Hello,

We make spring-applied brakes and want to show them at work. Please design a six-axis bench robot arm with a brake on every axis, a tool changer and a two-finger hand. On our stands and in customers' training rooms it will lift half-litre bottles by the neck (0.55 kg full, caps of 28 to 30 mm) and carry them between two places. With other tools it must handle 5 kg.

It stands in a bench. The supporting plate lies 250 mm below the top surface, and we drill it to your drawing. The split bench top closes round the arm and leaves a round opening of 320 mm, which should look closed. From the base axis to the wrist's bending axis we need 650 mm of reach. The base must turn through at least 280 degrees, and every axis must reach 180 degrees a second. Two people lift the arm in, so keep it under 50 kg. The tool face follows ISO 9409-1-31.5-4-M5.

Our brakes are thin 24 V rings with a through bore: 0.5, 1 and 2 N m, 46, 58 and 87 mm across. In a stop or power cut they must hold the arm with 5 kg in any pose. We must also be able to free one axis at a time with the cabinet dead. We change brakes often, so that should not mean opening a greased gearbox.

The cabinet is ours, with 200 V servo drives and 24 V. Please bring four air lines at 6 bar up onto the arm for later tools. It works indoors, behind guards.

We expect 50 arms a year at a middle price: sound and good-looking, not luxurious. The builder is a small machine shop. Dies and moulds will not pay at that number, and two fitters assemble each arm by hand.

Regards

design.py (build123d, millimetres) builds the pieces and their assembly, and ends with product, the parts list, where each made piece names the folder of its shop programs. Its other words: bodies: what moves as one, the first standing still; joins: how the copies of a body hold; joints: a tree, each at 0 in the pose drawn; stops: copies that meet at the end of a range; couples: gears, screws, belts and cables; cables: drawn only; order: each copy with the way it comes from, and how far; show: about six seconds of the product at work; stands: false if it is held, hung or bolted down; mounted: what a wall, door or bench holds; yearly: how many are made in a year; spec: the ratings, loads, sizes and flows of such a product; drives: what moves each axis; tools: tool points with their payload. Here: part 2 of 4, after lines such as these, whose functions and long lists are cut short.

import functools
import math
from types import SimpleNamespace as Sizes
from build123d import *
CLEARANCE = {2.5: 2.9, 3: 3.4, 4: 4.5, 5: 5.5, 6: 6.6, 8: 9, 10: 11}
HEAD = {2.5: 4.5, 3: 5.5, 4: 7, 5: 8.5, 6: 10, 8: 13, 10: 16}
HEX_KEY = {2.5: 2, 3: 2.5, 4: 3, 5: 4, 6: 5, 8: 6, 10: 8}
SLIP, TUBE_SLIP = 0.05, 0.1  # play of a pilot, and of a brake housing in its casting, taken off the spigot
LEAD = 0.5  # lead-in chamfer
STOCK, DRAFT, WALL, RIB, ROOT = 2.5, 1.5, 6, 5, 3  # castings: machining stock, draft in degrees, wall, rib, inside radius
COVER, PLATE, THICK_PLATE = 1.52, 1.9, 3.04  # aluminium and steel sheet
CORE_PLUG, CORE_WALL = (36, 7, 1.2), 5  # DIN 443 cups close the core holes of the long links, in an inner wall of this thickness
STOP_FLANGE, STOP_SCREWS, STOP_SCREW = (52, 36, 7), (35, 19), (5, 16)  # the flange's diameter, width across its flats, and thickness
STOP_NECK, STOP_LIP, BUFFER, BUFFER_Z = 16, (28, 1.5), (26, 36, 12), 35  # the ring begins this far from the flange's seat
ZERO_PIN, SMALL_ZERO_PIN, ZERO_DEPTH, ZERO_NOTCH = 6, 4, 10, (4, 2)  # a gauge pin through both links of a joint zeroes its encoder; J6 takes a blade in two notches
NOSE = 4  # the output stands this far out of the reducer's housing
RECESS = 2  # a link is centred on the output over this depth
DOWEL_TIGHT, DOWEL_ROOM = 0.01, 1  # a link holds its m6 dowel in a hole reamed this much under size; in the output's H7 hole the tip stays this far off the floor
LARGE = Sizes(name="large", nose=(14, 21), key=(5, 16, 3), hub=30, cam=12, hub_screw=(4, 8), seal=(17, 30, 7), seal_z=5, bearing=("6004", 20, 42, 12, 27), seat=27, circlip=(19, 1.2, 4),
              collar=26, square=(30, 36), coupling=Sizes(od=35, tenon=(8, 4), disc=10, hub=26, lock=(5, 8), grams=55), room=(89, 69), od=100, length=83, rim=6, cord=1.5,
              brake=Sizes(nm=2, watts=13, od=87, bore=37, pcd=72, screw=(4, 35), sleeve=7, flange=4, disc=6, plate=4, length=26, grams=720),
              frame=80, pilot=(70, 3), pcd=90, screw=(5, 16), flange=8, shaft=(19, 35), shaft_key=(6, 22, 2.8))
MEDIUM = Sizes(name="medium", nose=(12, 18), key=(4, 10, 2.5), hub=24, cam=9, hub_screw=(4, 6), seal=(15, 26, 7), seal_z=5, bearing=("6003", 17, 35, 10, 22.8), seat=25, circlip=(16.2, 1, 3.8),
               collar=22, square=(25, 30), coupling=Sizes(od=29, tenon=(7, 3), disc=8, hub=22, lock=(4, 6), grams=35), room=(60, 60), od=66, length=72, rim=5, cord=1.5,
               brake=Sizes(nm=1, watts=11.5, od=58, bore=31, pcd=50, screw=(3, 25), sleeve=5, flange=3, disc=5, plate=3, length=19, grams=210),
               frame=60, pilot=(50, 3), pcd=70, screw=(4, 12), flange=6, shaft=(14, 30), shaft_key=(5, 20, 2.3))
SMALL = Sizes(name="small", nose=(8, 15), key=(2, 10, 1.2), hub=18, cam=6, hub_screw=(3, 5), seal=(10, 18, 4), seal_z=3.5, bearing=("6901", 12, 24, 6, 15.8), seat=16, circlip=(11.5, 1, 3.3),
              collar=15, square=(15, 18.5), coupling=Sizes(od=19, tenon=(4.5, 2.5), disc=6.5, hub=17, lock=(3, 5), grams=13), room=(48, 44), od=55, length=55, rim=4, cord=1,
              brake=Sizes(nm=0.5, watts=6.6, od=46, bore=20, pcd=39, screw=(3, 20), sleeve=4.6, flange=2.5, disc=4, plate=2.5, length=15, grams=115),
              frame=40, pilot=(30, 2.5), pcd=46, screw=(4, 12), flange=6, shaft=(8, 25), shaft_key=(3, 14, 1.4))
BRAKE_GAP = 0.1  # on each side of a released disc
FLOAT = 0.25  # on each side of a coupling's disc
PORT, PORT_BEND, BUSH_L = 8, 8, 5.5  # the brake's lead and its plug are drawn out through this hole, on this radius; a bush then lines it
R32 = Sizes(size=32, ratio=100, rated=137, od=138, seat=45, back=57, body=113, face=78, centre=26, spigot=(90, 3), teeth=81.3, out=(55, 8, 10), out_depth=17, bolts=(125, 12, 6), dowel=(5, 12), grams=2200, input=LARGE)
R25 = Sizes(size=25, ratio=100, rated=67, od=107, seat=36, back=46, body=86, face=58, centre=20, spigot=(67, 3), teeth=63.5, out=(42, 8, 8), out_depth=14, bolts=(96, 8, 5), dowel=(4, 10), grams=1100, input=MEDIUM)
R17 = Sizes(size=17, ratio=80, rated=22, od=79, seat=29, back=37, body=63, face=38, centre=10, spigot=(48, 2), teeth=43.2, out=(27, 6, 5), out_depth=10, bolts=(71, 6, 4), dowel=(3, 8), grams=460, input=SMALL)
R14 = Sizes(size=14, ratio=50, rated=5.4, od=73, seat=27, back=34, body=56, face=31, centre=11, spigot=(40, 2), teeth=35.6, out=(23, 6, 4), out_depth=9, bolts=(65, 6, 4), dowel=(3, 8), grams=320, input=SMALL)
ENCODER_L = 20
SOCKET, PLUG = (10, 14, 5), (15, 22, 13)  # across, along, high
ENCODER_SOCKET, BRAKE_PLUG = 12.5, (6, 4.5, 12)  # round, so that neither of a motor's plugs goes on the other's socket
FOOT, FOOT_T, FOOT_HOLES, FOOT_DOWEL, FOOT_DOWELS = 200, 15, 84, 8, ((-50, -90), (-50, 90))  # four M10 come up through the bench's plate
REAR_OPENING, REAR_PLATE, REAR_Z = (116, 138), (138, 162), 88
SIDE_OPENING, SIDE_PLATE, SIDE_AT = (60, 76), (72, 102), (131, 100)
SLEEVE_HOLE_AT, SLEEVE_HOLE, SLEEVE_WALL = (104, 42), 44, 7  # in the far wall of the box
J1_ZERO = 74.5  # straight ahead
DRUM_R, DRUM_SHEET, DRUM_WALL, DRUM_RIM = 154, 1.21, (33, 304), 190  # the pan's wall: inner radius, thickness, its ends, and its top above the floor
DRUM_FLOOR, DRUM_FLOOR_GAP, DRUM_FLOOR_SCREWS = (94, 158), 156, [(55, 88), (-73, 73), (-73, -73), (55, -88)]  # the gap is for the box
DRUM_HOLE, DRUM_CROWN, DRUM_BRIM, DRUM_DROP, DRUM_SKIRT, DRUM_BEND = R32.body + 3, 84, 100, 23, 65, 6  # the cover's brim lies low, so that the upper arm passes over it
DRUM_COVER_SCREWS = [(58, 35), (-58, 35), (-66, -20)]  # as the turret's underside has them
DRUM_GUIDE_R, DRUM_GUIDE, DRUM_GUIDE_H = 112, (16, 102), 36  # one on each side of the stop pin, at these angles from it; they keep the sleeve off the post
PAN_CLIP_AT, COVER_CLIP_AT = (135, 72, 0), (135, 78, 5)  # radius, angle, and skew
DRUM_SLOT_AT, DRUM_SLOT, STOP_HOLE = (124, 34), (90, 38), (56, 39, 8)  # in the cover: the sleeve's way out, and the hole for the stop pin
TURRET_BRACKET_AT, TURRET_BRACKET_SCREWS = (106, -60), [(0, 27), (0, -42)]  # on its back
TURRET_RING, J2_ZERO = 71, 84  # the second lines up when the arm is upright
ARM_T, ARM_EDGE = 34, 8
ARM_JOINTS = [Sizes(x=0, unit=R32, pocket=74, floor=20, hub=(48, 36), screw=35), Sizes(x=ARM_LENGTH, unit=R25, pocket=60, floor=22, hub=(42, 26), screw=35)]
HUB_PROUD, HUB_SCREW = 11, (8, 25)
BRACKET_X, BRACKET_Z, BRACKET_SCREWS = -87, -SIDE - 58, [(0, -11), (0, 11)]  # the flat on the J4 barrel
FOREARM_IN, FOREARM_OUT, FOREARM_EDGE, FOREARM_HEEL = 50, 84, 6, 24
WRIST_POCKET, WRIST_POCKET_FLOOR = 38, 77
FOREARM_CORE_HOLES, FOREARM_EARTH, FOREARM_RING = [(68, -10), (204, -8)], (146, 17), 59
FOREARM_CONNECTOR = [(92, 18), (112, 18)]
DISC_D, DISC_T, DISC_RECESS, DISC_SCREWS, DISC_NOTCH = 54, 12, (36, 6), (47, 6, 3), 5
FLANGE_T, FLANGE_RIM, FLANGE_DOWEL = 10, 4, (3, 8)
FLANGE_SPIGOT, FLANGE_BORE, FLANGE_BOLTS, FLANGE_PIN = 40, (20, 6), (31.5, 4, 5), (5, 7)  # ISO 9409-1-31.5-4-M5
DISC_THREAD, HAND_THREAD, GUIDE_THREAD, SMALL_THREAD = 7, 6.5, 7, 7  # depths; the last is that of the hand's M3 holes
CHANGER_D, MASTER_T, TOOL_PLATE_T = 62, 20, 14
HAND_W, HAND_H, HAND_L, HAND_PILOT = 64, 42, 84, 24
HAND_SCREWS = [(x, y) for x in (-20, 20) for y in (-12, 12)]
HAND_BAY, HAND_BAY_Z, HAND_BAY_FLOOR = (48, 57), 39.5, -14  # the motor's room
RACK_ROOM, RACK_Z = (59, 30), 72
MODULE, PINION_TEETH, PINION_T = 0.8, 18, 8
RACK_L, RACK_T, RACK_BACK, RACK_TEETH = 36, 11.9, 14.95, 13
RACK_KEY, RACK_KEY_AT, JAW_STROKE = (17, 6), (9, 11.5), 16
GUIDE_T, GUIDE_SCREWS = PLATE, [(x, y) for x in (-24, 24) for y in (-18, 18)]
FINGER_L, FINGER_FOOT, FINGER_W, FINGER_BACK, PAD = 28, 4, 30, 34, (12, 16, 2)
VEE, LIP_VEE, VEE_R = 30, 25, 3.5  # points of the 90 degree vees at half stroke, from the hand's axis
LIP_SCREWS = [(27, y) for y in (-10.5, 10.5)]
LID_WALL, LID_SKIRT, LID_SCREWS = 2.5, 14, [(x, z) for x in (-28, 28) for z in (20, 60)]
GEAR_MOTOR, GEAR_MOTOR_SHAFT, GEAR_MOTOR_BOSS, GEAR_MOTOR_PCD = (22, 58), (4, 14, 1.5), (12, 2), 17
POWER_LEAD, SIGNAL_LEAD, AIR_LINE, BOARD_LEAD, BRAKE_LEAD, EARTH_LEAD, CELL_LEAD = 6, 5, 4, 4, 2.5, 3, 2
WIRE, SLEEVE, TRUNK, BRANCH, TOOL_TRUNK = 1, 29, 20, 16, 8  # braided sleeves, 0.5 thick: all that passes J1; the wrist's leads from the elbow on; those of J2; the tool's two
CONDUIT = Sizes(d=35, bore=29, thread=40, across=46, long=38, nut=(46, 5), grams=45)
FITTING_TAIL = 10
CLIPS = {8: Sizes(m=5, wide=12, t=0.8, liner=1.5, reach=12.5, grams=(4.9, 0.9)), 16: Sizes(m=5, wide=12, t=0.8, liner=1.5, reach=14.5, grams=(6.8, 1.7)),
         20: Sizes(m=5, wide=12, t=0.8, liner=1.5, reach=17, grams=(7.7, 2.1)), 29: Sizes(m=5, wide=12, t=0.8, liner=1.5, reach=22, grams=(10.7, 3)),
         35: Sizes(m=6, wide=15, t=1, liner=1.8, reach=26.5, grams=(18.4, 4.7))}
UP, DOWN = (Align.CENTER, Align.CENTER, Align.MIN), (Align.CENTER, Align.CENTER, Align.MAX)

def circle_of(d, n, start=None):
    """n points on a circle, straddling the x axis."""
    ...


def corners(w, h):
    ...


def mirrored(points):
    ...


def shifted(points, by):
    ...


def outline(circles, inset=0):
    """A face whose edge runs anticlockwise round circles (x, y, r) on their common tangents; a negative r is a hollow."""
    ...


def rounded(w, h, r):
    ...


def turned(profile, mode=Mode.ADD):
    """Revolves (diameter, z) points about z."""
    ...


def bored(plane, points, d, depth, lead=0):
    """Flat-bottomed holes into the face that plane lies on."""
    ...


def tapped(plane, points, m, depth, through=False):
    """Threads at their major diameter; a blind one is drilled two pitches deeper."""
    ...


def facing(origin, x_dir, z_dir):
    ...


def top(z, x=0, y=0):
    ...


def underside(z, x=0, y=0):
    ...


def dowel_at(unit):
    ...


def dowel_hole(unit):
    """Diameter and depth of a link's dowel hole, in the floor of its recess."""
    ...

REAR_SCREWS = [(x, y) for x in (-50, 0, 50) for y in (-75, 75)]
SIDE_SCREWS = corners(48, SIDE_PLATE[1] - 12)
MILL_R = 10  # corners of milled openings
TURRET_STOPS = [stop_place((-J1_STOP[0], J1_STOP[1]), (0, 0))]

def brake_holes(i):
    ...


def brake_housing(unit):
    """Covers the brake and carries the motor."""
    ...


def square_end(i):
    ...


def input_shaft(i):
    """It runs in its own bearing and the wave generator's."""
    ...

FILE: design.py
def make_brake_housing_14():
    return brake_housing(R14)


def make_input_shaft_large():
    return input_shaft(LARGE)


def make_input_shaft_medium():
    return input_shaft(MEDIUM)


def make_input_shaft_small():
    return input_shaft(SMALL)


# ---------------------------------------------------------------- bought parts of the drives
def raceway(unit, gap):
    """The line between output and housing, with the vee of the crossed rollers."""
    z, vee, d = (NOSE + unit.out_depth + 2) / 2, unit.size / 14, unit.face - SLIP + gap
    return [(d, z - vee), (d + 2 * vee, z), (d, z + vee)]


def make_reducer_housing(unit):
    """Circular spline and outer ring of the crossed roller bearing."""
    body, (spigot, deep), cup, teeth = unit.body - SLIP, unit.spigot, unit.out_depth + 2.5, unit.back - unit.input.nose[1] - 1
    with BuildPart() as part:
        turned([(unit.face + 0.5, NOSE), (body - 2, NOSE), (body, NOSE + 1), (body, unit.seat), (unit.od, unit.seat), (unit.od, unit.back), (spigot - SLIP, unit.back), (spigot - SLIP, unit.back + deep - 0.3), (spigot - 0.7, unit.back + deep),
                (unit.teeth + 0.5, unit.back + deep), (unit.teeth + 0.5, teeth), (unit.teeth + 6, teeth), (unit.teeth + 6, cup), (unit.face + 0.5, cup), *raceway(unit, 0.5 + SLIP)[::-1]])
        bored(top(unit.back), circle_of(*unit.bolts[:2]), CLEARANCE[unit.bolts[2]], unit.back - unit.seat)
    return part.part


def make_reducer_output(unit):
    face, back = unit.face - SLIP, unit.out_depth + 2
    with BuildPart() as part:
        turned([(unit.centre, 0), (face - 1, 0), (face, 0.5), *raceway(unit, 0), (face, back), (0, back), (0, 5), (unit.centre, 5)])
        bored(underside(0), circle_of(*unit.out[:2]), unit.out[2], unit.out_depth)
        bored(underside(0), dowel_at(unit), unit.dowel[0], unit.dowel[1] / 2)
    return part.part


def make_flexspline(unit):
    z, rim = unit.out_depth + 2, unit.back - unit.input.nose[1] + unit.input.cam + 1
    with BuildPart() as part:
        turned([(0, z), (0.6 * unit.teeth, z), (0.6 * unit.teeth, z + 1), (unit.teeth, z + 1), (unit.teeth, rim), (unit.teeth - 1.6, rim), (unit.teeth - 1.6, z + 1.8), (0.6 * unit.teeth, z + 1.8), (0.6 * unit.teeth, z + 3), (0, z + 3)])
    return part.part


def hub_screw_z(unit):
    return unit.back - 4


def make_wave_generator(unit):
    i = unit.input
    z, cam = unit.back - i.nose[1], unit.teeth - 2.1
    with BuildPart() as part:
        turned([(i.nose[0], z), (0.7 * cam, z), (0.7 * cam, z + 1), (cam - 4, z + 1), (cam - 4, z), (cam, z), (cam, z + i.cam), (cam - 4, z + i.cam), (cam - 4, z + i.cam - 1), (i.hub, z + i.cam - 1), (i.hub, unit.back), (i.nose[0], unit.back)])
        with Locations((0, 0, z)):
            Box(i.nose[0] / 2 - i.key[2] + i.key[0] + 0.2, i.key[0], i.nose[1], align=(Align.MIN, Align.CENTER, Align.MIN), mode=Mode.SUBTRACT)
        bored(facing((0, i.hub / 2, hub_screw_z(unit)), (1, 0, 0), (0, 1, 0)), [(0, 0)], i.hub_screw[0], i.hub / 2)
    return part.part


def make_brake_coil(i):
    """Friction flange, spacer sleeves and magnet body with its springs."""
    b = i.brake
    low = b.flange + b.disc + b.plate  # released: the armature lies on the magnet
    with BuildPart() as part:
        turned([(b.bore, 0), (b.od, 0), (b.od, b.flange), (b.bore, b.flange)])
        turned([(b.bore, low), (b.od, low), (b.od, b.length - 0.4), (b.od - 0.8, b.length), (b.bore, b.length)])
        with Locations(*brake_holes(i)):
            Cylinder(b.sleeve / 2, low + 1, align=UP)
        bored(top(b.length), brake_holes(i), b.screw[0] + 0.2, b.length)
    return part.part


def make_brake_armature(i):
    b = i.brake
    low = b.flange + b.disc
    with BuildPart() as part:
        turned([(b.bore, low), (b.od - 1, low), (b.od - 1, low + b.plate), (b.bore, low + b.plate)])
        bored(top(low + b.plate), brake_holes(i), b.sleeve + 0.4, b.plate)
    return part.part


def make_brake_disc(i):
    b = i.brake
    with BuildPart() as part:
        with BuildSketch(top(b.flange + BRAKE_GAP)):  # drawn released
            Circle((b.pcd - b.sleeve) / 2 - 1)
            RectangleRounded(i.square[0] + 0.1, i.square[0] + 0.1, 2, mode=Mode.SUBTRACT)
        extrude(amount=b.disc - 2 * BRAKE_GAP)
    return part.part


def make_coupling_disc(i):
    """Slides on two crossed tenons, so that the motor's bearings and the input shaft's need not be in line."""
    c, (wide, deep) = i.coupling, i.coupling.tenon
    with BuildPart() as part:
        with Locations(top(square_end(i) + FLOAT)):
            Cylinder(c.od / 2, c.disc, align=UP)
            Box(c.od, wide, deep, align=UP, mode=Mode.SUBTRACT)
            with Locations((0, 0, c.disc)):
                Box(wide, c.od, deep, align=DOWN, mode=Mode.SUBTRACT)
        chamfer(part.faces().filter_by(Axis.Z).group_by(Axis.Z)[0].edges().filter_by(Axis.X), LEAD)
    return part.part


def coupling_lock(i):
    return facing((0, i.shaft[0] / 2, i.length - i.shaft[1] + i.coupling.hub / 2), (1, 0, 0), (0, 1, 0))


def make_coupling_hub(i):
    """Its face is set flush with the end of the motor's shaft."""
    c, (wide, deep), (d, long) = i.coupling, i.coupling.tenon, i.shaft
    with BuildPart() as part:
        with Locations(top(i.length - long)):
            Box(wide - SLIP, c.od, deep, align=DOWN)
            Cylinder(c.od / 2, c.hub, align=UP)
            Box(d / 2 + i.shaft_key[2], i.shaft_key[0], c.hub, align=(Align.MIN, Align.CENTER, Align.MIN), mode=Mode.SUBTRACT)
        Cylinder(c.od / 2, i.length, align=UP, mode=Mode.INTERSECT)
        bored(top(i.length - long + c.hub), [(0, 0)], d, c.hub + deep, LEAD)
        bored(coupling_lock(i).offset((c.od - d) / 2), [(0, 0)], c.lock[0], c.od / 2)
    return part.part


def power_socket(motor):
    return facing((0, motor.input.frame / 2, motor.length - ENCODER_L - 16), (-1, 0, 0), (0, 1, 0))


def encoder_socket(motor):
    return top(motor.length)


def socket(plane, tight=0):
    """A plug's socket, keyed by one cut corner."""
    with BuildSketch(plane, mode=Mode.PRIVATE) as plan:
        Rectangle(SOCKET[0] - tight, SOCKET[1] - tight)
        chamfer(plan.vertices().sort_by(Axis((0, 0, 0), (1, 1, 0)))[-1], 3)
    return plan.sketch


def round_socket(plane, tight=0):
    """The encoder's socket, keyed by a flat."""
    with BuildSketch(plane, mode=Mode.PRIVATE) as plan:
        Circle((ENCODER_SOCKET - tight) / 2)
        split(bisect_by=Plane.YZ.offset(ENCODER_SOCKET / 2 - 1), keep=Keep.BOTTOM)
    return plan.sketch


def make_motor_case(motor):
    i = motor.input
    long, bore, notch = motor.length - ENCODER_L, i.pcd - HEAD[i.screw[0]] - 6, i.frame - i.pcd / math.sqrt(2) + HEAD[i.screw[0]] + 1
    with BuildPart() as part:
        with BuildSketch():
            Rectangle(i.frame, i.frame)
            Circle(i.pcd / 2 + 4.5, mode=Mode.INTERSECT)
        extrude(amount=long)
        with BuildSketch(top(i.flange)):
            with Locations(*corners(i.frame, i.frame)):
                RectangleRounded(notch, notch, HEAD[i.screw[0]] / 2)
        extrude(amount=long, mode=Mode.SUBTRACT)
        Cylinder((i.pilot[0] - SLIP) / 2, i.pilot[1], align=DOWN)
        extrude(socket(power_socket(motor)), SOCKET[2])
        bored(top(i.flange), circle_of(i.pcd, 4), CLEARANCE[i.screw[0]], i.flange)
        bored(top(long), [(0, 0)], bore, long - i.flange - 3)
        bored(top(long), [(0, 0)], i.shaft[0] + 0.2, long + i.pilot[1])
    return part.part


def motor_core(motor):
    """Stator's outside and inside diameter, and where it begins and ends."""
    i = motor.input
    bore = i.pcd - HEAD[i.screw[0]] - 6
    return bore, round(0.58 * bore), i.flange + 5, motor.length - ENCODER_L - 2


def make_motor_stator(motor):
    outer, inner, z0, z1 = motor_core(motor)
    with BuildPart() as part:
        turned([(inner + 3, z0), (outer - 4, z0), (outer - 4, z0 + 6), (outer, z0 + 6), (outer, z1 - 6), (outer - 4, z1 - 6), (outer - 4, z1), (inner + 3, z1), (inner + 3, z1 - 6), (inner, z1 - 6), (inner, z0 + 6), (inner + 3, z0 + 6)])
    return part.part


def make_motor_rotor(motor):
    """Keyed shaft, magnet drum and the encoder's disc."""
    i, (_, inner, z0, z1) = motor.input, motor_core(motor)
    (d, long), (wide, key, high), disc = i.shaft, i.shaft_key, motor.length - ENCODER_L + 8
    with BuildPart() as part:
        turned([(0, -long), (d - 1, -long), (d - 0.02, 0.5 - long), (d - 0.02, z0 + 6), (inner - 1, z0 + 6), (inner - 1, z1 - 6), (d - 0.02, z1 - 6), (d - 0.02, disc), (0.55 * i.frame, disc), (0.55 * i.frame, disc + 1.5), (0, disc + 1.5)])
        with BuildSketch(facing((0, 0, 2 - long + key / 2), (0, 0, 1), (1, 0, 0))):
            SlotOverall(key, wide - 0.02)
        extrude(amount=d / 2 + high - 0.3)
    return part.part


def make_motor_encoder(motor):
    i, z = motor.input, motor.length - ENCODER_L
    d = motor_core(motor)[0] + 3
    with BuildPart() as part:
        turned([(i.shaft[0] + 0.2, z), (d, z), (d, motor.length - 2), (d - 4, motor.length), (0, motor.length), (0, z + 12), (d - 6, z + 12), (d - 6, z + 6), (i.shaft[0] + 0.2, z + 6)])
        extrude(round_socket(encoder_socket(motor)), SOCKET[2])
    return part.part


PLUG_LEAD = 8.5  # a plug's lead leaves this far above its seat
BRAKE_TAP = facing((0, -PLUG[1] / 2 + 4, PLUG_LEAD), (1, 0, 0), (0, -1, 0))


def brake_plug_section(plane, tight=0):
    with BuildSketch(plane, mode=Mode.PRIVATE) as plan:
        Rectangle(BRAKE_PLUG[0] - tight, BRAKE_PLUG[1] - tight)
        chamfer(plan.vertices().group_by(Axis.Y)[-1], 1.2)
    return plan.sketch


def make_motor_plug():
    """Angled plug: the lead leaves toward +y, and the brake's plug goes in from -y."""
    with BuildPart() as part:
        Box(*PLUG, align=UP)
        fillet(part.edges().filter_by(Axis.Y).group_by(Axis.Z)[-1], 3)
        extrude(socket(Plane.XY, 0.04), SOCKET[2], mode=Mode.SUBTRACT)
        extrude(brake_plug_section(BRAKE_TAP, 0.04), 4, mode=Mode.SUBTRACT)
    return part.part


def make_encoder_plug():
    """Angled plug: the lead leaves toward +y."""
    with BuildPart() as part:
        Cylinder(ENCODER_SOCKET / 2 + 2, PLUG[2], align=UP)
        fillet(part.edges().sort_by(Axis.Z)[-1], 1)
        with Locations(facing((0, 0, PLUG_LEAD), (1, 0, 0), (0, 1, 0))):
            Cylinder(3.3, PLUG[1] / 2, align=UP)
        extrude(round_socket(Plane.XY, 0.04), SOCKET[2], mode=Mode.SUBTRACT)
    return part.part


def make_brake_plug():
    with BuildPart() as part:
        extrude(brake_plug_section(Plane.XY), BRAKE_PLUG[2])
    return part.part


def make_lead_bush():
    """Slit, so that it closes round the brake's lead once that is drawn out; it seals the hole and keeps the lead taut inside."""
    with BuildPart() as part:
        turned([(BRAKE_LEAD, -BUSH_L), (PORT - 0.6, -BUSH_L), (PORT + 0.2, 1 - BUSH_L), (PORT + 0.2, 0), (PORT + 3, 0), (PORT + 2, 2), (BRAKE_LEAD, 2)])
    return part.part


def make_ring(inner, outer, wide):
    with BuildPart() as part:
        turned([(inner, 0), (outer, 0), (outer, wide), (inner, wide)])
    return part.part


def make_bearing_ring(i, which):
    _, bore, outside, wide, split_at = i.bearing
    return make_ring(bore, split_at, wide) if which == "inner" else make_ring(split_at + 0.1, outside, wide)


def make_lip_seal(i):
    d, od, wide = i.seal
    with BuildPart() as part:
        turned([(od, 0), (od, wide), (d + 1, wide), (d, 0.4 * wide), (d, 0.3 * wide), (d + 2.5, 0.15 * wide), (d + 3, 0.7 * wide), (od - 2.5, 0.7 * wide), (od - 2.5, 0)])
    return part.part


def make_o_ring(unit):
    with BuildPart() as part:
        Torus((unit.spigot[0] + unit.input.cord) / 2, unit.input.cord / 2)
    return part.part


def make_circlip(i):
    groove, thick, lug = i.circlip
    with BuildPart() as part:
        with BuildSketch():
            with Locations((0, 0.4)):
                Circle(groove / 2 + 0.5 * lug)
            with Locations((0, -groove / 2)):
                Rectangle(9, 2 * lug)
            Circle(groove / 2 + lug, mode=Mode.INTERSECT)
            Circle(groove / 2, mode=Mode.SUBTRACT)
            Rectangle(3, groove, align=(Align.CENTER, Align.MAX), mode=Mode.SUBTRACT)
        extrude(amount=thick)
    return part.part


def make_key(i):
    with BuildPart() as part:
        with BuildSketch():
            SlotOverall(i.key[1], i.key[0])
        extrude(amount=i.key[0])
    return part.part


def make_dowel(d, long):
    with BuildPart() as part:
        turned([(0, 0), (0.8 * d, 0), (d, 0.1 * d), (d, long - 0.1 * d), (0.8 * d, long), (0, long)])
    return part.part


def make_screw(standard, m, long):
    """ISO4762 cap screw, ISO7380 button head or ISO4026 set screw."""
    high = {"ISO4762": m, "ISO7380": 0.55 * m, "ISO4026": 0}[standard]
    key = {"ISO4762": HEX_KEY[m], "ISO7380": HEX_KEY[m] - (0.5 if m < 5 else 1), "ISO4026": m / 2}[standard]
    head = {"ISO4762": [(HEAD[m], 0), (HEAD[m], 0.9 * m), (HEAD[m] - 0.2 * m, m)], "ISO7380": [(1.9 * m, 0), (1.9 * m, 0.08 * m), (1.55 * m, 0.36 * m), (0.9 * m, high)], "ISO4026": []}[standard]
    with BuildPart() as part:
        turned([(0, -long), (0.8 * m, -long), (m, 0.1 * m - long), (m, 0), *head, (0, high)])
        with BuildSketch(top(high)):
            RegularPolygon(key / 2, 6, major_radius=False)
        extrude(amount=-(0.55 if standard == "ISO4762" else 0.38) * m, mode=Mode.SUBTRACT)
    return part.part


# ================================================================ hubs, rings and covers
def hub_profile(joint):
    (head, stem), under, high = joint.hub, ARM_T - joint.floor + 0.5, ARM_T - joint.floor + HUB_PROUD
    outer = [(stem - 2 * LEAD, 0), (stem, LEAD), (stem, under), (head, under), (head, high - 2), (head - 4, high)]
    inner = [(HEAD[8] + 4, high), (HEAD[8] + 2, high - 1), (HEAD[8] + 2, hub_seat(joint)), (CLEARANCE[8], hub_seat(joint)), (CLEARANCE[8], 0)]
    return outer, inner


def hub_seat(joint):
    return ARM_T - joint.floor + HUB_PROUD - HUB_SCREW[0] - 3


def hub(joint):
    outer, inner = hub_profile(joint)
    with BuildPart() as part:
        turned(outer + inner)
    return part.part

def make_shoulder_hub():
    return hub(ARM_JOINTS[0])


def make_elbow_hub():
    return hub(ARM_JOINTS[1])


def sheet(plan, holes, thick):
    """A flat sheet with round holes (points, diameter)."""
    with BuildPart() as part:
        extrude(plan, thick)
        for points, d in holes:
            bored(top(thick), points, d, thick)
    return part.part


def round_blank(d):
    return Face(Wire.make_circle(d / 2))


def clamp_ring(unit, pocket, bore, thick=PLATE):
    """Spreads the load of the output screws on the aluminium."""
    return sheet(round_blank(pocket - 0.6), [([(0, 0)], bore), (circle_of(*unit.out[:2]), CLEARANCE[unit.out[2]])], thick)


def make_turret_ring():
    return clamp_ring(R32, TURRET_RING + 1, 32, THICK_PLATE)


def make_forearm_ring():
    return clamp_ring(R25, FOREARM_RING, 20)


def make_shoulder_ring():
    return clamp_ring(R32, ARM_JOINTS[0].pocket, ARM_JOINTS[0].hub[1] + 0.5)


def make_elbow_ring():
    return clamp_ring(R25, ARM_JOINTS[1].pocket, ARM_JOINTS[1].hub[1] + 0.5)


def make_wrist_ring():
    return clamp_ring(R17, WRIST_POCKET, 5)


def make_core_plug():
    """As pressed in, with sealant; it comes 0.2 over its seat."""
    d, high, t = CORE_PLUG
    with BuildPart() as part:
        turned([(0, high), (d - 2 * t, high), (d + SLIP, high - 1.5 * t), (d + SLIP, 0), (d - 2 * t, 0), (d - 2 * t, high - 2 * t), (d - 4 * t, high - t), (0, high - t)])
    return part.part


def stop_pin_profile():
    """The outside from the tip to the flange's seat, and the two grooves as (diameter, from, to): the neck, and the seat of the ring."""
    (d, _, thick), (lip, high), end = STOP_FLANGE, STOP_LIP, BUFFER_Z + BUFFER[2] + STOP_LIP[1]
    outer = [(lip - 2 * LEAD, end), (lip, end - LEAD), (lip, thick), (d - SLIP, thick), (d - SLIP, LEAD), (d - SLIP - 2 * LEAD, 0)]
    return outer, (STOP_NECK, thick, BUFFER_Z - high), (BUFFER[0], BUFFER_Z, end - high)


def make_stop_pin():
    outer, neck, seat = stop_pin_profile()
    with BuildPart() as part:
        turned([(0, outer[0][1]), *outer, (0, 0)])
        for d, z0, z1 in (neck, seat):
            turned([(d, z0), (STOP_FLANGE[0], z0), (STOP_FLANGE[0], z1), (d, z1)], Mode.SUBTRACT)
        fillet(part.edges().filter_by(GeomType.CIRCLE).filter_by(lambda e: abs(2 * e.radius - STOP_NECK) < 0.01), ROOT)
        Box(2 * STOP_FLANGE[0], STOP_FLANGE[1], outer[0][1], align=UP, mode=Mode.INTERSECT)
        bored(top(STOP_FLANGE[2]), corners(*STOP_SCREWS), CLEARANCE[STOP_SCREW[0]], STOP_FLANGE[2])
    return part.part


def make_buffer():
    return make_ring(*BUFFER)


# ================================================================ cable drum
DRUM_FLOOR_TOP, DRUM_CEILING = FOOT_T + DRUM_SHEET, DRUM_DROP + COVER  # the second is below the turret, as the cover's z runs
DRUM_WALL_SIZE, DRUM_GUIDE_SIZE = (DRUM_R, DRUM_WALL[1] - DRUM_WALL[0], DRUM_RIM - DRUM_FLOOR_TOP), (DRUM_GUIDE_R, DRUM_GUIDE[1] - DRUM_GUIDE[0], DRUM_GUIDE_H)
DRUM_SLOT_PLACE = Rot(0, 0, -DRUM_SLOT_AT[1]) * Pos(DRUM_SLOT_AT[0], 0) * Rot(0, 0, 90)
STOP_HOLE_PLACE = Pos(*TURRET_STOPS[0][0]) * Rot(0, 0, TURRET_STOPS[0][1])
GROMMET = Sizes(wall=2, lip=2, thick=1.5)


def drum_clip(r, angle, skew):
    """Where a P-clip's screw stands, on the side of the sleeve that is toward J1."""
    return Rot(0, 0, angle) * Pos(r, 0) * Rot(0, 0, 180 + skew) * Pos(CLIPS[SLEEVE].reach, 0)


PAN_CLIP_SEAT, COVER_CLIP_SEAT = drum_clip(*PAN_CLIP_AT), drum_clip(COVER_CLIP_AT[0], -COVER_CLIP_AT[1], COVER_CLIP_AT[2])
DRUM_COVER_HOLES = [([*DRUM_COVER_SCREWS, tuple(COVER_CLIP_SEAT.position)[:2]], CLEARANCE[5]), ([(-J1_ZERO, 0)], SMALL_ZERO_PIN + 0.5)]


def make_drum_floor():
    with BuildSketch() as plan:
        Circle(DRUM_FLOOR[1])
        Circle(DRUM_FLOOR[0], mode=Mode.SUBTRACT)
        Rectangle(DRUM_FLOOR[1], DRUM_FLOOR_GAP, align=(Align.MIN, Align.CENTER), mode=Mode.SUBTRACT)
        fillet(plan.vertices(), 2)
    return sheet(plan.sketch, [([*DRUM_FLOOR_SCREWS, tuple(PAN_CLIP_SEAT.position)[:2]], CLEARANCE[5])], DRUM_SHEET)


def rolled(r, degrees, high):
    with BuildPart() as part:
        with BuildSketch(Plane.XZ), Locations((r, 0)):
            Rectangle(DRUM_SHEET, high, align=Align.MIN)
        revolve(axis=Axis.Z, revolution_arc=degrees)
    return part.part


def make_drum_wall():
    return rolled(*DRUM_WALL_SIZE)


def make_drum_guide():
    return rolled(*DRUM_GUIDE_SIZE)


def drum_cover_inside(start):
    """Crown, cone, brim and skirt as (radius, z), from this radius on."""
    with BuildLine(mode=Mode.PRIVATE) as inside:
        FilletPolyline((start, COVER), (DRUM_CROWN, COVER), (DRUM_BRIM, DRUM_CEILING), (DRUM_R, DRUM_CEILING), (DRUM_R, DRUM_SKIRT), radius=DRUM_BEND)
    return inside.wire()


def make_drum_cover():
    """It turns with the turret, and closes the opening in the bench."""
    with BuildPart() as part:
        with BuildSketch(Plane.XZ):
            with BuildLine():
                add(drum_cover_inside(DRUM_HOLE / 2))
                offset(amount=COVER, side=Side.RIGHT)
            make_face()
        revolve(axis=Axis.Z)
        for points, d in DRUM_COVER_HOLES:
            bored(underside(0), mirrored(points), d, DRUM_CEILING)
        for plan in (DRUM_SLOT_PLACE * drum_slot(), STOP_HOLE_PLACE * rounded(*STOP_HOLE)):
            extrude(plan, DRUM_CEILING, mode=Mode.SUBTRACT)
    return part.part


def drum_slot(more=0):
    long, wide = DRUM_SLOT
    return outline([(side * (long - wide) / 2, 0, wide / 2 + more) for side in (-1, 1)])


def grommet(hole, thick):
    """Rubber round the edge of hole(0), in a wall that lies from z = 0 to this thickness."""
    with BuildPart() as part:
        extrude(hole(0), thick)
        for z in (-GROMMET.thick, thick):
            extrude(top(z) * hole(GROMMET.lip), GROMMET.thick)
        extrude(top(-GROMMET.thick) * hole(-GROMMET.wall), thick + 2 * GROMMET.thick, mode=Mode.SUBTRACT)
    return part.part


def make_grommet():
    return grommet(lambda more: round_blank(SLEEVE_HOLE + 2 * more), SLEEVE_WALL)


def make_edge_trim():
    return grommet(drum_slot, COVER)


# ================================================================ electrics in the base
MAIN_AT, MAIN_FLANGE, MAIN_HOLES, MAIN_CUTOUT, MAIN_BACK = (0, -45), (113, 43), (103, 32), (86, 35), 20  # heavy-duty connector, size 16B
RELEASE_AT, RELEASE_THREAD, RELEASE_NUT = (46, 35), 16, (19, 2.8)
UNIONS, UNION_THREAD, UNION_OUT, UNION_IN = [(x, y) for x in (-48, -28) for y in (36, 56)], 12, 12, 15  # the four air lines
BOARD, BOARD_AT, BOARD_HOLES, BOARD_T, BOARD_CORNER = (96, 46), (0, 0), (88, 38), 1.6, 2
BOARD_PLUGS = {"cabinet": (10, 16), "arm": (13.75, -16), "J1 brake": (-20, -16), "release": (-24.75, 16), "cell 1": (-40, -5), "cell 2": (-40, 6)}
CELL, CLIP_W, CLIP_SCREWS, CLIP_L, CLIP_T = (14.5, 50), 20, 44, 53, 0.76
CLINCH = {3: (4.2, 6.3, 1.5), 4: (5.4, 7.9, 2)}  # shank, body, height


MAIN_SCREWS, BOARD_POSTS = shifted(corners(*MAIN_HOLES), MAIN_AT), shifted(corners(*BOARD_HOLES), BOARD_AT)


def make_connector_plate():
    with BuildSketch() as plan:
        add(rounded(*REAR_PLATE, 4))
        with Locations(MAIN_AT):
            RectangleRounded(*MAIN_CUTOUT, 2, mode=Mode.SUBTRACT)
    return sheet(plan.sketch, [(REAR_SCREWS, CLEARANCE[4]), ([RELEASE_AT], RELEASE_THREAD + 0.3),
                               (UNIONS, UNION_THREAD + 0.3), (MAIN_SCREWS, CLINCH[4][0]), (BOARD_POSTS, CLEARANCE[3])], PLATE)


def make_battery_panel():
    return sheet(rounded(*SIDE_PLATE, MILL_R - 1), [(SIDE_SCREWS, CLEARANCE[4]), (circle_of(CLIP_SCREWS, 2, 0), CLEARANCE[3])], PLATE)


CELL_PAD, CELL_PAD_SQUEEZE = (9, 8, 2), 0.2
CLIP_BEND, CLIP_HALF, CLIP_HIGH, CLIP_TAB = 1, CELL[0] + 0.2, CELL[0], (CELL_PAD[0], 4, CELL[1] / 2 + CELL_PAD[2] - CELL_PAD_SQUEEZE)  # a tab's width, its lower end and its inner face


def strip(plane, inside, outside, width):
    """A bent strip from the corners of one half of its section, each with its radius."""
    with BuildSketch(plane, mode=Mode.PRIVATE) as section:
        half = inside + outside
        Polygon(*[(x, z) for x, z, _ in half], *[(-x, z) for x, z, _ in half[::-1]], align=None)
        for x, z, r in half:
            if r:
                fillet([v for v in section.vertices() if math.dist((abs(v.X), v.Y), (x, z)) < 0.01], r)
    extrude(section.sketch, width / 2, both=True)


def make_cell_clip():
    """A hat that holds the two cells on the panel, with a tab across each end."""
    t, tight, wide, (tab, low, end) = CLIP_T, CLIP_BEND, CLIP_BEND + CLIP_T, CLIP_TAB
    with BuildPart() as part:
        strip(Plane.XZ, [(CLIP_HALF, CLIP_HIGH, tight), (CLIP_HALF, 0, wide), (CLIP_L / 2, 0, 0)], [(CLIP_L / 2, t, 0), (CLIP_HALF + t, t, tight), (CLIP_HALF + t, CLIP_HIGH + t, wide)], CLIP_W)
        strip(Plane.YZ, [(end, CLIP_HIGH, tight), (end, low, 0)], [(end + t, low, 0), (end + t, CLIP_HIGH + t, wide)], tab)
        bored(top(CLIP_T), circle_of(CLIP_SCREWS, 2, 0), CLEARANCE[3], CLIP_T)
    return part.part


def make_cell_pad():
    """Insulates a tab from the ends of the cells, and takes up their play."""
    return sheet(rounded(*CELL_PAD[:2], 1), [], CELL_PAD[2])


def make_board():
    """The fuses and blocking diodes of the two supplies, the brakes' suppressors and current shunts, and the resistors and diodes that join the encoder cells."""
    return sheet(rounded(*BOARD, BOARD_CORNER), [(corners(*BOARD_HOLES), 3.2)], BOARD_T)


def make_cell():
    with BuildPart() as part:
        Cylinder(CELL[0] / 2, CELL[1])
        fillet(part.edges().filter_by(GeomType.CIRCLE), 1)
    return part.part


def hexagon(across, z0, z1):
    with BuildSketch(top(z0), mode=Mode.PRIVATE) as plan:
        RegularPolygon(across / 2, 6, major_radius=False)
    extrude(plan.sketch, z1 - z0)


def make_nut(m, across, high):
    with BuildPart() as part:
        hexagon(across, 0, high)
        bored(top(high), [(0, 0)], m, high)
    return part.part


def make_clinch_nut(m):
    shank, body, high = CLINCH[m]
    with BuildPart() as part:
        turned([(m, -0.9), (shank, -0.9), (shank, 0), (body, 0), (body, high), (m, high)])
    return part.part


def make_conduit_fitting(c):
    """The conduit latches in it by its corrugations, and is free to swivel."""
    with BuildPart() as part:
        turned([(0, -FITTING_TAIL), (c.thread, -FITTING_TAIL), (c.thread, 0), (c.across - 1, 0), (c.across - 1, c.long - 2), (c.across - 3, c.long), (0, c.long)])
        hexagon(c.across, 0, 7)
        bored(top(c.long), [(0, 0)], c.d + 0.4, c.long - FITTING_TAIL)
        bored(underside(-FITTING_TAIL), [(0, 0)], c.bore, c.long, 1)
    return part.part


RELEASE_TAIL = 15


def make_release_socket():
    """M12 A, 8 poles, for the hand-held box that releases the brakes: 1 to 6 the coils' returns, 7 the box's 24 V, 8 is 0 V."""
    with BuildPart() as part:
        turned([(0, -RELEASE_TAIL), (RELEASE_THREAD, -RELEASE_TAIL), (RELEASE_THREAD, 0), (20, 0), (20, 3.5), (19, 4), (12, 4), (12, -5), (8.4, -5), (8.4, 3), (0, 3)])
        bored(top(3), [(0, 0), *circle_of(5.5, 7)], 0.8, 6)
    return part.part


def make_air_union():
    """Push-in bulkhead union: a tube goes into each end."""
    with BuildPart() as part:
        turned([(0, -UNION_IN), (8, -UNION_IN), (8, 2 - UNION_IN), (UNION_THREAD, 2 - UNION_IN), (UNION_THREAD, UNION_OUT - 2), (8, UNION_OUT - 2), (8, UNION_OUT), (0, UNION_OUT)])
        hexagon(14, 0, 4)
        bored(top(UNION_OUT), [(0, 0)], AIR_LINE + 0.2, UNION_OUT + UNION_IN)
    return part.part


EARTH_WASHER = (5.3, 10, 0.6)  # DIN 6798 A, pressed flat
LUG_HOLE = 5.3  # hole in the ring
LUG_B = 9.5  # ring's outer diameter
LUG_T = 0.8  # ring thickness
LUG_F = 7.3  # from the stud's axis to the sleeve
LUG_H = 10.5  # sleeve length
LUG_BARREL = 4.0  # barrel's outer diameter; its bore is BARREL - 2 T
LUG_BARRELL = 4.8  # barrel length
LUG_SLEEVE = 4.9  # sleeve diameter before crimping


def make_lug_terminal():
    with BuildPart() as terminal:
        with BuildSketch():
            Circle(LUG_B / 2)
            with Locations((LUG_F / 2 - 0.1, 0)):
                Rectangle(LUG_F - 0.2, 0.85 * LUG_BARREL)  # the neck, which runs into the barrel
            Circle(LUG_HOLE / 2, mode=Mode.SUBTRACT)
        extrude(amount=LUG_T)
        with BuildSketch(Plane.YZ.offset(LUG_F - 0.8)):
            with Locations((0, LUG_BARREL / 2)):
                Circle(LUG_BARREL / 2)
                Circle(LUG_BARREL / 2 - LUG_T, mode=Mode.SUBTRACT)
        extrude(amount=LUG_BARRELL)
    return terminal.part


def make_lug_sleeve():
    with BuildPart() as sleeve:
        with BuildSketch(Plane.YZ.offset(LUG_F)):
            with Locations((0, LUG_BARREL / 2)):
                Circle(LUG_SLEEVE / 2)
                Circle(LUG_BARREL / 2 + 0.03, mode=Mode.SUBTRACT)
        extrude(amount=LUG_H)
        fillet(sleeve.edges().filter_by(GeomType.CIRCLE).group_by(Axis.X)[-1].sort_by(SortBy.RADIUS)[-1], 0.2)
    return sleeve.part


def make_main_connector():
    """Bulkhead housing with its two latches and its insert."""
    w, h = MAIN_FLANGE
    with BuildPart() as part:
        extrude(rounded(w, h, 3), 4)
        extrude(top(4) * rounded(93, h, 4), 25)
        extrude(top(12) * rounded(MAIN_CUTOUT[0] - 1, MAIN_CUTOUT[1], 2), 17, mode=Mode.SUBTRACT)
        extrude(top(-MAIN_BACK) * rounded(MAIN_CUTOUT[0] - 8, MAIN_CUTOUT[1] - 2, 2), MAIN_BACK + 26)
        for side in (-1, 1):
            with BuildSketch(Plane.XZ):
                Polygon(*[(side * x, z) for x, z in ((28, 12), (38, 12), (46, 26), (46, 42), (42, 42), (36, 30), (28, 24))][::side], align=None)
            extrude(amount=h / 2 + 2.5, both=True)
        extrude(top(4) * rounded(84, h - 8, 2), 40, mode=Mode.SUBTRACT)
        extrude(top(4) * rounded(MAIN_CUTOUT[0] - 8, MAIN_CUTOUT[1] - 6, 2), 22)
        with Locations(top(26)), GridLocations(5.5, 4.4, 12, 6):
            Box(1.8, 1.8, 6, align=DOWN, mode=Mode.SUBTRACT)
        bored(top(4), corners(*MAIN_HOLES), CLEARANCE[4], 4)
    return part.part


# ================================================================ harness fittings
EAR_T = 4
FOREARM_SOCKET, FOREARM_PLUG, CONNECTOR_AT, CONNECTOR_SECTION = (84, 116), (116, 160), (50, 57), (24, 24)  # x from and to; y and z
FOREARM_CLIP_LEAN, WRIST_CLIP_LEAN = 10, 30  # each clip is turned toward its loop


def clip_axis(d):
    """Height of what a P-clip holds above its seat."""
    return d / 2 + CLIPS[d].liner + CLIPS[d].t


def make_clip_band(d):
    """The bundle runs along y; the screw is at +x."""
    c = CLIPS[d]
    with BuildPart() as part:
        with BuildSketch(Plane.XZ):
            Rectangle(c.reach + c.wide / 2, 2 * c.t, align=Align.MIN)
            with Locations((0, clip_axis(d))):
                Circle(clip_axis(d))
                Circle(d / 2 + c.liner, mode=Mode.SUBTRACT)
        extrude(amount=c.wide / 2, both=True)
        fillet(part.edges().filter_by(Axis.Z).group_by(Axis.X)[-1], 0.4 * c.wide)
        bored(top(2 * c.t), [(c.reach, 0)], c.m + 0.3, 2 * c.t)
    return part.part


def make_clip_liner(d):
    c = CLIPS[d]
    with BuildPart() as part:
        with BuildSketch(Plane.XZ), Locations((0, clip_axis(d))):
            Circle(d / 2 + c.liner)
            Circle(d / 2, mode=Mode.SUBTRACT)
        extrude(amount=c.wide / 2 + 1.2, both=True)
    return part.part


# Angle brackets: x runs from the foot's screws to the wall, z up from the foot; holes in the wall are (y, z)
BRACKET_BEND, BRACKET_NOSE, BRACKET_CORNER = 4, 9, 8
BRACKET_GLAND, BRACKET_UNIONS, BRACKET_CLIP = (0, 36), [(y, z) for y in (-38, 38) for z in (24, 46)], (30, -CLIPS[TRUNK].reach)
MAIN_CLIP_AT, J2_CLIP_AT, CLIP_LEAN = (-47, 71), (15, 85), 45
ELBOW_BRACKET = Sizes(long=100, wide=98, high=68, foot=[(76, 39, 10), *((x, y, BRACKET_NOSE) for x, y in BRACKET_SCREWS[::-1]), (76, -39, 10)],
                      foot_holes=[*BRACKET_SCREWS, BRACKET_CLIP], wall_holes=[([BRACKET_GLAND], CONDUIT.thread + 0.3), (BRACKET_UNIONS, UNION_THREAD + 0.3)])
TURRET_BRACKET = Sizes(long=15, wide=110, high=100, foot=[(0, side * (55 - BRACKET_NOSE), BRACKET_NOSE) for side in (1, -1)],
                       foot_holes=mirrored(TURRET_BRACKET_SCREWS), wall_holes=[([MAIN_CLIP_AT], CLEARANCE[6]), ([J2_CLIP_AT], CLEARANCE[5])])


def bracket_foot(b):
    """The foot in the flat, up to the bend."""
    with BuildSketch(mode=Mode.PRIVATE) as plan:
        add(outline([(b.long - BRACKET_BEND, -b.wide / 2, 0), (b.long - BRACKET_BEND, b.wide / 2, 0), *b.foot]))
        with Locations(*b.foot_holes):
            Circle(CLEARANCE[5] / 2, mode=Mode.SUBTRACT)
    return plan.sketch


def bracket_wall(b):
    """The wall in the flat, from the bend up."""
    half, low, r = b.wide / 2, THICK_PLATE + BRACKET_BEND, BRACKET_CORNER
    with BuildSketch(mode=Mode.PRIVATE) as plan:
        add(outline([(-half, low, 0), (half, low, 0), (half - r, b.high - r, r), (r - half, b.high - r, r)]))
        for points, d in b.wall_holes:
            with Locations(*points):
                Circle(d / 2, mode=Mode.SUBTRACT)
    return plan.sketch


def bracket(b):
    t, r = THICK_PLATE, BRACKET_BEND
    with BuildPart() as part:
        extrude(bracket_foot(b), t)
        with BuildSketch(Plane.XZ), Locations((b.long - r, t + r)):
            Circle(r + t)
            Circle(r, mode=Mode.SUBTRACT)
            Rectangle(r + t, r + t, align=(Align.MIN, Align.MAX), mode=Mode.INTERSECT)
        extrude(amount=b.wide / 2, both=True)
        extrude(Plane.YZ.offset(b.long) * bracket_wall(b), t, dir=(1, 0, 0))
    return part.part


def make_elbow_bracket():
    return bracket(ELBOW_BRACKET)


def make_turret_bracket():
    return bracket(TURRET_BRACKET)


def connector_shell(x0, x1, slim=0):
    with BuildSketch(Plane.YZ.offset(x0), mode=Mode.PRIVATE) as section:
        with Locations(CONNECTOR_AT):
            RectangleRounded(*(size - 2 * slim for size in CONNECTOR_SECTION), 3)
    return extrude(section.sketch, x1 - x0, mode=Mode.PRIVATE)


def make_forearm_socket():
    (x0, x1), under = FOREARM_SOCKET, FOREARM_IN
    with BuildPart() as part:
        add(connector_shell(x0, x1))
        add(connector_shell(x1 - 10, x1, 2), mode=Mode.SUBTRACT)
        with Locations((x0 + 1, FOREARM_CONNECTOR[0][1] - 6, under)):
            Box(FOREARM_CONNECTOR[1][0] + 4 - x0 - 1, 28, EAR_T, align=(Align.MIN, Align.MIN, Align.MAX))
        bored(top(under), FOREARM_CONNECTOR, CLEARANCE[4], EAR_T)
    return part.part


def make_forearm_plug():
    x0, x1 = FOREARM_PLUG
    with BuildPart() as part:
        add(connector_shell(x0 - 10, x0 + 8, 1.98))
        add(connector_shell(x0 + 8, x1))
    return part.part


STANDOFF_M = 3  # thread, major diameter
STANDOFF_L = 8  # length
STANDOFF_AF = 5.5  # width across flats
STANDOFF_DEPTH = 4.0  # thread depth from each end; half of L where it runs right through


def make_standoff_standoff():
    up = (Align.CENTER, Align.CENTER, Align.MIN)
    with BuildPart() as standoff:
        Cylinder(0.59 * STANDOFF_AF, STANDOFF_L, align=up)
        chamfer(standoff.edges().filter_by(GeomType.CIRCLE), 0.08 * STANDOFF_AF)  # turned ends, which cut the hexagon's corners
        with BuildSketch():
            RegularPolygon(STANDOFF_AF / 2, 6, major_radius=False, rotation=30)
        extrude(amount=STANDOFF_L, mode=Mode.INTERSECT)
        with Locations((0, 0, 0), (0, 0, STANDOFF_L - STANDOFF_DEPTH)):
            Cylinder(STANDOFF_M / 2, STANDOFF_DEPTH, align=up, mode=Mode.SUBTRACT)  # threads, at their major diameter
    return standoff.part


# ================================================================ tool side; z toward the fingers
def output_disc_profile():
    c, (recess, deep) = LEAD, DISC_RECESS
    outer = [(DISC_D - 2 * c, 0), (DISC_D, c), (DISC_D, DISC_T - c), (DISC_D - 2 * c, DISC_T)]
    return outer, [(R14.face + 2 * c, 0), (R14.face, c), (R14.face, RECESS), (10, RECESS)], [(10, DISC_T - deep), (recess, DISC_T - deep), (recess, DISC_T - c), (recess + 2 * c, DISC_T)]


FLANGE_DOWEL_AT = circle_of(DISC_SCREWS[0], 1, 30)  # it clocks the flange's pin hole to J6


def make_output_disc():
    outer, back, front = output_disc_profile()
    with BuildPart() as part:
        turned(outer + (back + front)[::-1])
        bored(top(DISC_T - DISC_RECESS[1]), circle_of(*R14.out[:2]), CLEARANCE[R14.out[2]], DISC_T)
        bored(top(DISC_T - DISC_RECESS[1]), dowel_at(R14), dowel_hole(R14)[0], DISC_T)
        tapped(top(DISC_T), circle_of(*DISC_SCREWS[:2], 0), DISC_SCREWS[2], DISC_THREAD)
        bored(top(DISC_T), FLANGE_DOWEL_AT, FLANGE_DOWEL[0] - DOWEL_TIGHT, FLANGE_DOWEL[1] - FLANGE_RIM + 1)
        with BuildSketch(top(DISC_T, 0, -DISC_D / 2)):
            SlotOverall(2 * ZERO_NOTCH[1] + 2, ZERO_NOTCH[0], 90)
        extrude(amount=-DISC_NOTCH, mode=Mode.SUBTRACT)
    return part.part


FLANGE_PILOT = 1.5


def tool_flange_profile():
    c, pilot, (bore, deep), spigot = LEAD, DISC_RECESS[0] - SLIP, FLANGE_BORE, FLANGE_SPIGOT - 0.02
    back = [(pilot - 2 * c, -FLANGE_PILOT), (pilot, c - FLANGE_PILOT), (pilot, 0), (DISC_D, 0)]
    front = [(DISC_D, FLANGE_RIM - c), (DISC_D - 2 * c, FLANGE_RIM), (spigot, FLANGE_RIM), (spigot, FLANGE_T - c), (spigot - 2 * c, FLANGE_T)]
    return back, front, [(bore + 2 * c, FLANGE_T), (bore, FLANGE_T - c), (bore, FLANGE_T - deep), (10, FLANGE_T - deep), (10, -FLANGE_PILOT)]


def make_tool_flange():
    with BuildPart() as part:
        turned([p for run in tool_flange_profile() for p in run])
        bored(top(FLANGE_RIM), circle_of(*DISC_SCREWS[:2], 0), CLEARANCE[DISC_SCREWS[2]], FLANGE_RIM)
        bored(top(FLANGE_RIM), FLANGE_DOWEL_AT, FLANGE_DOWEL[0], FLANGE_RIM)
        tapped(top(FLANGE_T), circle_of(*FLANGE_BOLTS[:2]), FLANGE_BOLTS[2], FLANGE_T + FLANGE_PILOT, True)
        bored(top(FLANGE_T), [(FLANGE_BOLTS[0] / 2, 0)], *FLANGE_PIN)
    return part.part


MASTER_SEAT, PLATE_SEAT, CHANGER_SPIGOT, CHANGER_PORT = 5, 7, (22, 11), 135  # screw seats; centring spigot; where the leads enter, degrees
GLAND_L, GLAND_R, GLAND_BLOCK = 10, 35, (14, 11)  # the angled gland reaches 41 from J6, and its lead leaves backward along that axis: the forearm's face is 50 off
CHANGER_GLAND = Rot(0, 0, CHANGER_PORT) * underside(MASTER_T - 1 - GLAND_BLOCK[1] - GLAND_L, GLAND_R).location
CHANGER_PINS, CHANGER_PIN_H = list(zip(circle_of(44, 2), (5, 4))), 6  # they carry the torque of J6, and are unequal, so that a tool docks one way round only
LOCK_PISTON, LOCK_STROKE, LOCK_BALL, LOCK_BALLS, LOCK_Z, LOCK_BACK = 14.4, 4.5, 5, 6, 6.5, 1.3  # the balls' height above the parting face, and how far they go in
LOCK_R = (LOCK_PISTON + LOCK_BALL) / 2


def make_changer_master():
    """Ball-lock changer. Its spring and the 24 V coil that draws the piston back are not drawn"""
    (spigot, high), gland = CHANGER_SPIGOT, TOOL_TRUNK / 2 + 2
    with BuildPart() as part:
        turned([(0, -5), (FLANGE_BORE[0] - 1, -5), (FLANGE_BORE[0] - SLIP, -4.5), (FLANGE_BORE[0] - SLIP, 0), (CHANGER_D - 2, 0), (CHANGER_D, 1), (CHANGER_D, MASTER_T - 0.8), (CHANGER_D - 1.6, MASTER_T),
                (spigot - SLIP, MASTER_T), (spigot - SLIP, MASTER_T + high - 1.5), (spigot - 3, MASTER_T + high), (0, MASTER_T + high)])
        with BuildSketch(CHANGER_GLAND * Pos(0, 0, -GLAND_L)):
            add(outline([(0, 0, gland), (-GLAND_BLOCK[0] / 2, GLAND_BLOCK[0] / 2, 0), (-GLAND_BLOCK[0] / 2, -GLAND_BLOCK[0] / 2, 0)]))
        extrude(amount=-GLAND_BLOCK[1])
        with Locations(CHANGER_GLAND):
            Cylinder(gland, GLAND_L, align=DOWN)
        for at, d in CHANGER_PINS:
            with Locations(top(MASTER_T, *at)):
                Cylinder((d - SLIP) / 2, CHANGER_PIN_H / 2, align=UP)
            with Locations(top(MASTER_T + CHANGER_PIN_H / 2, *at)):
                Cone((d - SLIP) / 2, d / 2 - 1.2, CHANGER_PIN_H / 2 - 0.5, align=UP)
        bored(top(MASTER_T + high), [(0, 0)], LOCK_PISTON + SLIP, 2 * high)
        with Locations(top(MASTER_T + LOCK_Z)), PolarLocations(LOCK_R, LOCK_BALLS):
            Cylinder((LOCK_BALL + SLIP) / 2, 2 * LOCK_BALL, rotation=(0, 90, 0), mode=Mode.SUBTRACT)
        bored(top(MASTER_T), circle_of(*FLANGE_BOLTS[:2]), HEAD[5] + 0.5, MASTER_T - MASTER_SEAT)
        bored(top(MASTER_T), circle_of(*FLANGE_BOLTS[:2]), CLEARANCE[5], MASTER_T)
        bored(underside(0), [(FLANGE_BOLTS[0] / 2, 0)], FLANGE_PIN[0], 5)
    return part.part


def make_changer_piston():
    """Locked: the balls lie on its straight flank, so that no load can push it back."""
    high, nose = CHANGER_SPIGOT[1], LOCK_PISTON - 2 * LOCK_BACK - 0.4
    with BuildPart() as part:
        turned([(0, LOCK_STROKE + 0.5 - high), (LOCK_PISTON, LOCK_STROKE + 0.5 - high), (LOCK_PISTON, LOCK_Z + 1), (nose, LOCK_Z + 2.5), (nose, high), (0, high)])
    return part.part


def make_changer_ball():
    with BuildPart() as part:
        Sphere(LOCK_BALL / 2)
    return part.part


def make_changer_plate():
    """The balls stand 1.2 behind the 45 degree shoulder of its hardened socket."""
    (spigot, high), groove = CHANGER_SPIGOT, 2 * LOCK_R + LOCK_BALL + 0.4
    shoulder = lambda d: (d, LOCK_Z + d / 2 - LOCK_R - LOCK_BALL / math.sqrt(2))
    with BuildPart() as part:
        turned([(0, high + 0.3), (groove, high + 0.3), shoulder(groove), shoulder(spigot), (spigot, 1), (spigot + 2, 0), (CHANGER_D - 1.6, 0), (CHANGER_D, 0.8), (CHANGER_D, TOOL_PLATE_T - 1), (CHANGER_D - 2, TOOL_PLATE_T),
                (HAND_PILOT - SLIP, TOOL_PLATE_T), (HAND_PILOT - SLIP, TOOL_PLATE_T + 2), (0, TOOL_PLATE_T + 2)])
        bored(underside(0), HAND_SCREWS, HEAD[4] + 0.5, TOOL_PLATE_T - PLATE_SEAT)
        bored(underside(0), HAND_SCREWS, CLEARANCE[4], TOOL_PLATE_T)
        for at, d in CHANGER_PINS:
            bored(underside(0), mirrored([at]), d, CHANGER_PIN_H, LEAD)
    return part.part


HAND_TOP = facing((0, HAND_H / 2, 0), (-1, 0, 0), (0, 1, 0))
HAND_WALL_Z = HAND_BAY_Z + HAND_BAY[1] / 2  # the gear motor's face
HAND_PINION_Z = RACK_Z + 3


def make_hand_body():
    with BuildPart() as part:
        Box(HAND_W, HAND_H, HAND_L, align=UP)
        with BuildSketch(HAND_TOP):
            with Locations((0, HAND_BAY_Z)):
                RectangleRounded(*HAND_BAY, 7)
        extrude(amount=HAND_BAY_FLOOR - HAND_H / 2, mode=Mode.SUBTRACT)
        tapped(HAND_TOP, LID_SCREWS, 3, SMALL_THREAD)
        extrude(top(RACK_Z) * rounded(*RACK_ROOM, 3), HAND_L, mode=Mode.SUBTRACT)
        bored(top(RACK_Z), [(0, 0)], GEAR_MOTOR_BOSS[0], RACK_Z - HAND_WALL_Z)
        bored(top(RACK_Z), circle_of(GEAR_MOTOR_PCD, 2, 0), CLEARANCE[2.5], RACK_Z - HAND_WALL_Z)
        tapped(top(HAND_L), GUIDE_SCREWS, 2.5, GUIDE_THREAD)
        bored(underside(0), [(0, 0)], HAND_PILOT, HAND_BAY_Z - HAND_BAY[1] / 2, LEAD)
        tapped(underside(0), HAND_SCREWS, 4, HAND_THREAD)
    return part.part

def make_hand_lid():
    w, high = HAND_W + 0.6, HAND_H / 2
    with BuildPart() as part:
        with Locations((0, high + LID_WALL + 2, HAND_L / 2)):
            Box(w + 2 * LID_WALL, LID_SKIRT + LID_WALL + 2, HAND_L, align=(Align.CENTER, Align.MAX, Align.CENTER))
        fillet(part.faces().sort_by(Axis.Y)[-1].edges(), 3.5)
        with Locations((0, high, HAND_L / 2)):
            Box(w, HAND_H, HAND_L, align=(Align.CENTER, Align.MAX, Align.CENTER), mode=Mode.SUBTRACT)
        extrude(HAND_TOP.shift_origin((0, high, HAND_BAY_Z)) * rounded(*HAND_BAY, 7), 2, mode=Mode.SUBTRACT)
        bored(HAND_TOP.offset(LID_WALL + 2), LID_SCREWS, 6.4, 2)
        bored(HAND_TOP.offset(LID_WALL + 2), LID_SCREWS, CLEARANCE[3], LID_WALL + 2)
    return part.part


def guide_slots():
    """Centres of the two slots, and their length; their ends stop the jaws."""
    return [RACK_KEY_AT, (-RACK_KEY_AT[0], -RACK_KEY_AT[1])], RACK_KEY[0] + JAW_STROKE


def make_guide_plate():
    centres, long = guide_slots()
    with BuildSketch() as plan:
        add(rounded(HAND_W, HAND_H, 1))
        with Locations(*centres):
            SlotOverall(long + 0.1, RACK_KEY[1] + 0.25, mode=Mode.SUBTRACT)
    return sheet(plan.sketch, [(GUIDE_SCREWS, CLEARANCE[2.5])], GUIDE_T)


PINION_R, BACKLASH, PRESSURE = MODULE * PINION_TEETH / 2, 0.06, math.radians(20)
FINGER_SCREWS = [(RACK_KEY_AT[0] + x, RACK_KEY_AT[1]) for x in (-4.5, 4.5)]
KEY_TOP = HAND_L - RACK_Z + GUIDE_T + 0.2


def make_rack():
    pitch, slope = math.pi * MODULE, math.tan(PRESSURE)
    gap = pitch / 4 + BACKLASH / 2
    with BuildPart() as part:
        with BuildSketch():
            with Locations((0, PINION_R - MODULE)):
                Rectangle(RACK_L, RACK_BACK - PINION_R + MODULE, align=(Align.CENTER, Align.MIN))
            with Locations((0, PINION_R)), GridLocations(pitch, 0, RACK_TEETH, 1):
                Polygon((-gap - MODULE * slope, -MODULE), (gap + MODULE * slope, -MODULE), (gap - 1.25 * MODULE * slope, 1.25 * MODULE), (1.25 * MODULE * slope - gap, 1.25 * MODULE), align=None, mode=Mode.SUBTRACT)
        extrude(amount=RACK_T)
        with BuildSketch(top(RACK_T, *RACK_KEY_AT)):
            SlotOverall(*RACK_KEY)
        extrude(amount=KEY_TOP - RACK_T)
        tapped(top(KEY_TOP), FINGER_SCREWS, 3, SMALL_THREAD)
    return part.part


PINION_BORE, PINION_FLAT = GEAR_MOTOR_SHAFT[0] + 0.04, GEAR_MOTOR_SHAFT[2] + 0.02  # on the shaft's flat, with retaining compound


def make_pinion():
    base, root, tip = PINION_R * math.cos(PRESSURE), PINION_R - 1.25 * MODULE, PINION_R + MODULE
    involute = lambda r: math.tan(a := math.acos(min(base / r, 1))) - a
    half = lambda r: (math.pi * MODULE / 2 - BACKLASH) / (2 * PINION_R) + involute(PINION_R) - involute(r)
    flank = [(r * math.cos(half(r)), r * math.sin(half(r))) for r in (root - 0.2, base, (base + PINION_R) / 2, PINION_R, (PINION_R + tip) / 2, tip)]
    with BuildPart() as part:
        with BuildSketch():
            Circle(root)
            with PolarLocations(0, PINION_TEETH, 90):
                Polygon(*[(x, -y) for x, y in flank], *flank[::-1], align=None)
        extrude(amount=PINION_T)
        with BuildSketch():
            Circle(PINION_BORE / 2)
            split(bisect_by=Plane.YZ.offset(PINION_FLAT), keep=Keep.BOTTOM)
        extrude(amount=PINION_T, mode=Mode.SUBTRACT)
    return part.part


def vee_plan(point):
    """A jaw's outline: a 90 degree vee with its point at this x."""
    y, root2 = FINGER_W / 2, math.sqrt(2)
    side = [(FINGER_BACK - 2, y - 2, 2), (point - y + 1 + root2, y - 1, 1)]
    return [*side, (point - VEE_R * root2, 0, -VEE_R), *((x, -y, r) for x, y, r in side[::-1])]


def foot_plan():
    """The jaw's outline, with one side drawn out over the rack's key."""
    (x, y), vee = FINGER_SCREWS[0], vee_plan(VEE)
    r = FINGER_W / 2 - y
    return [vee[0], (x, y, r), (vee[2][0] - (y - r - VEE_R), y - r - VEE_R, -VEE_R), *vee[2:]]


def make_finger():
    with BuildPart() as part:
        extrude(outline(foot_plan()), FINGER_FOOT)
        extrude(outline(vee_plan(VEE)), FINGER_L)
        bored(top(FINGER_FOOT), FINGER_SCREWS, CLEARANCE[3], FINGER_FOOT)
        tapped(top(FINGER_L), LIP_SCREWS, 3, SMALL_THREAD + 1)
    return part.part


def make_finger_lip():
    """It passes under the ring on a bottle's neck."""
    return sheet(outline(vee_plan(LIP_VEE)), [(LIP_SCREWS, CLEARANCE[3])], PLATE)


def make_finger_pad():
    return sheet(rounded(*PAD[:2], 1), [], PAD[2])
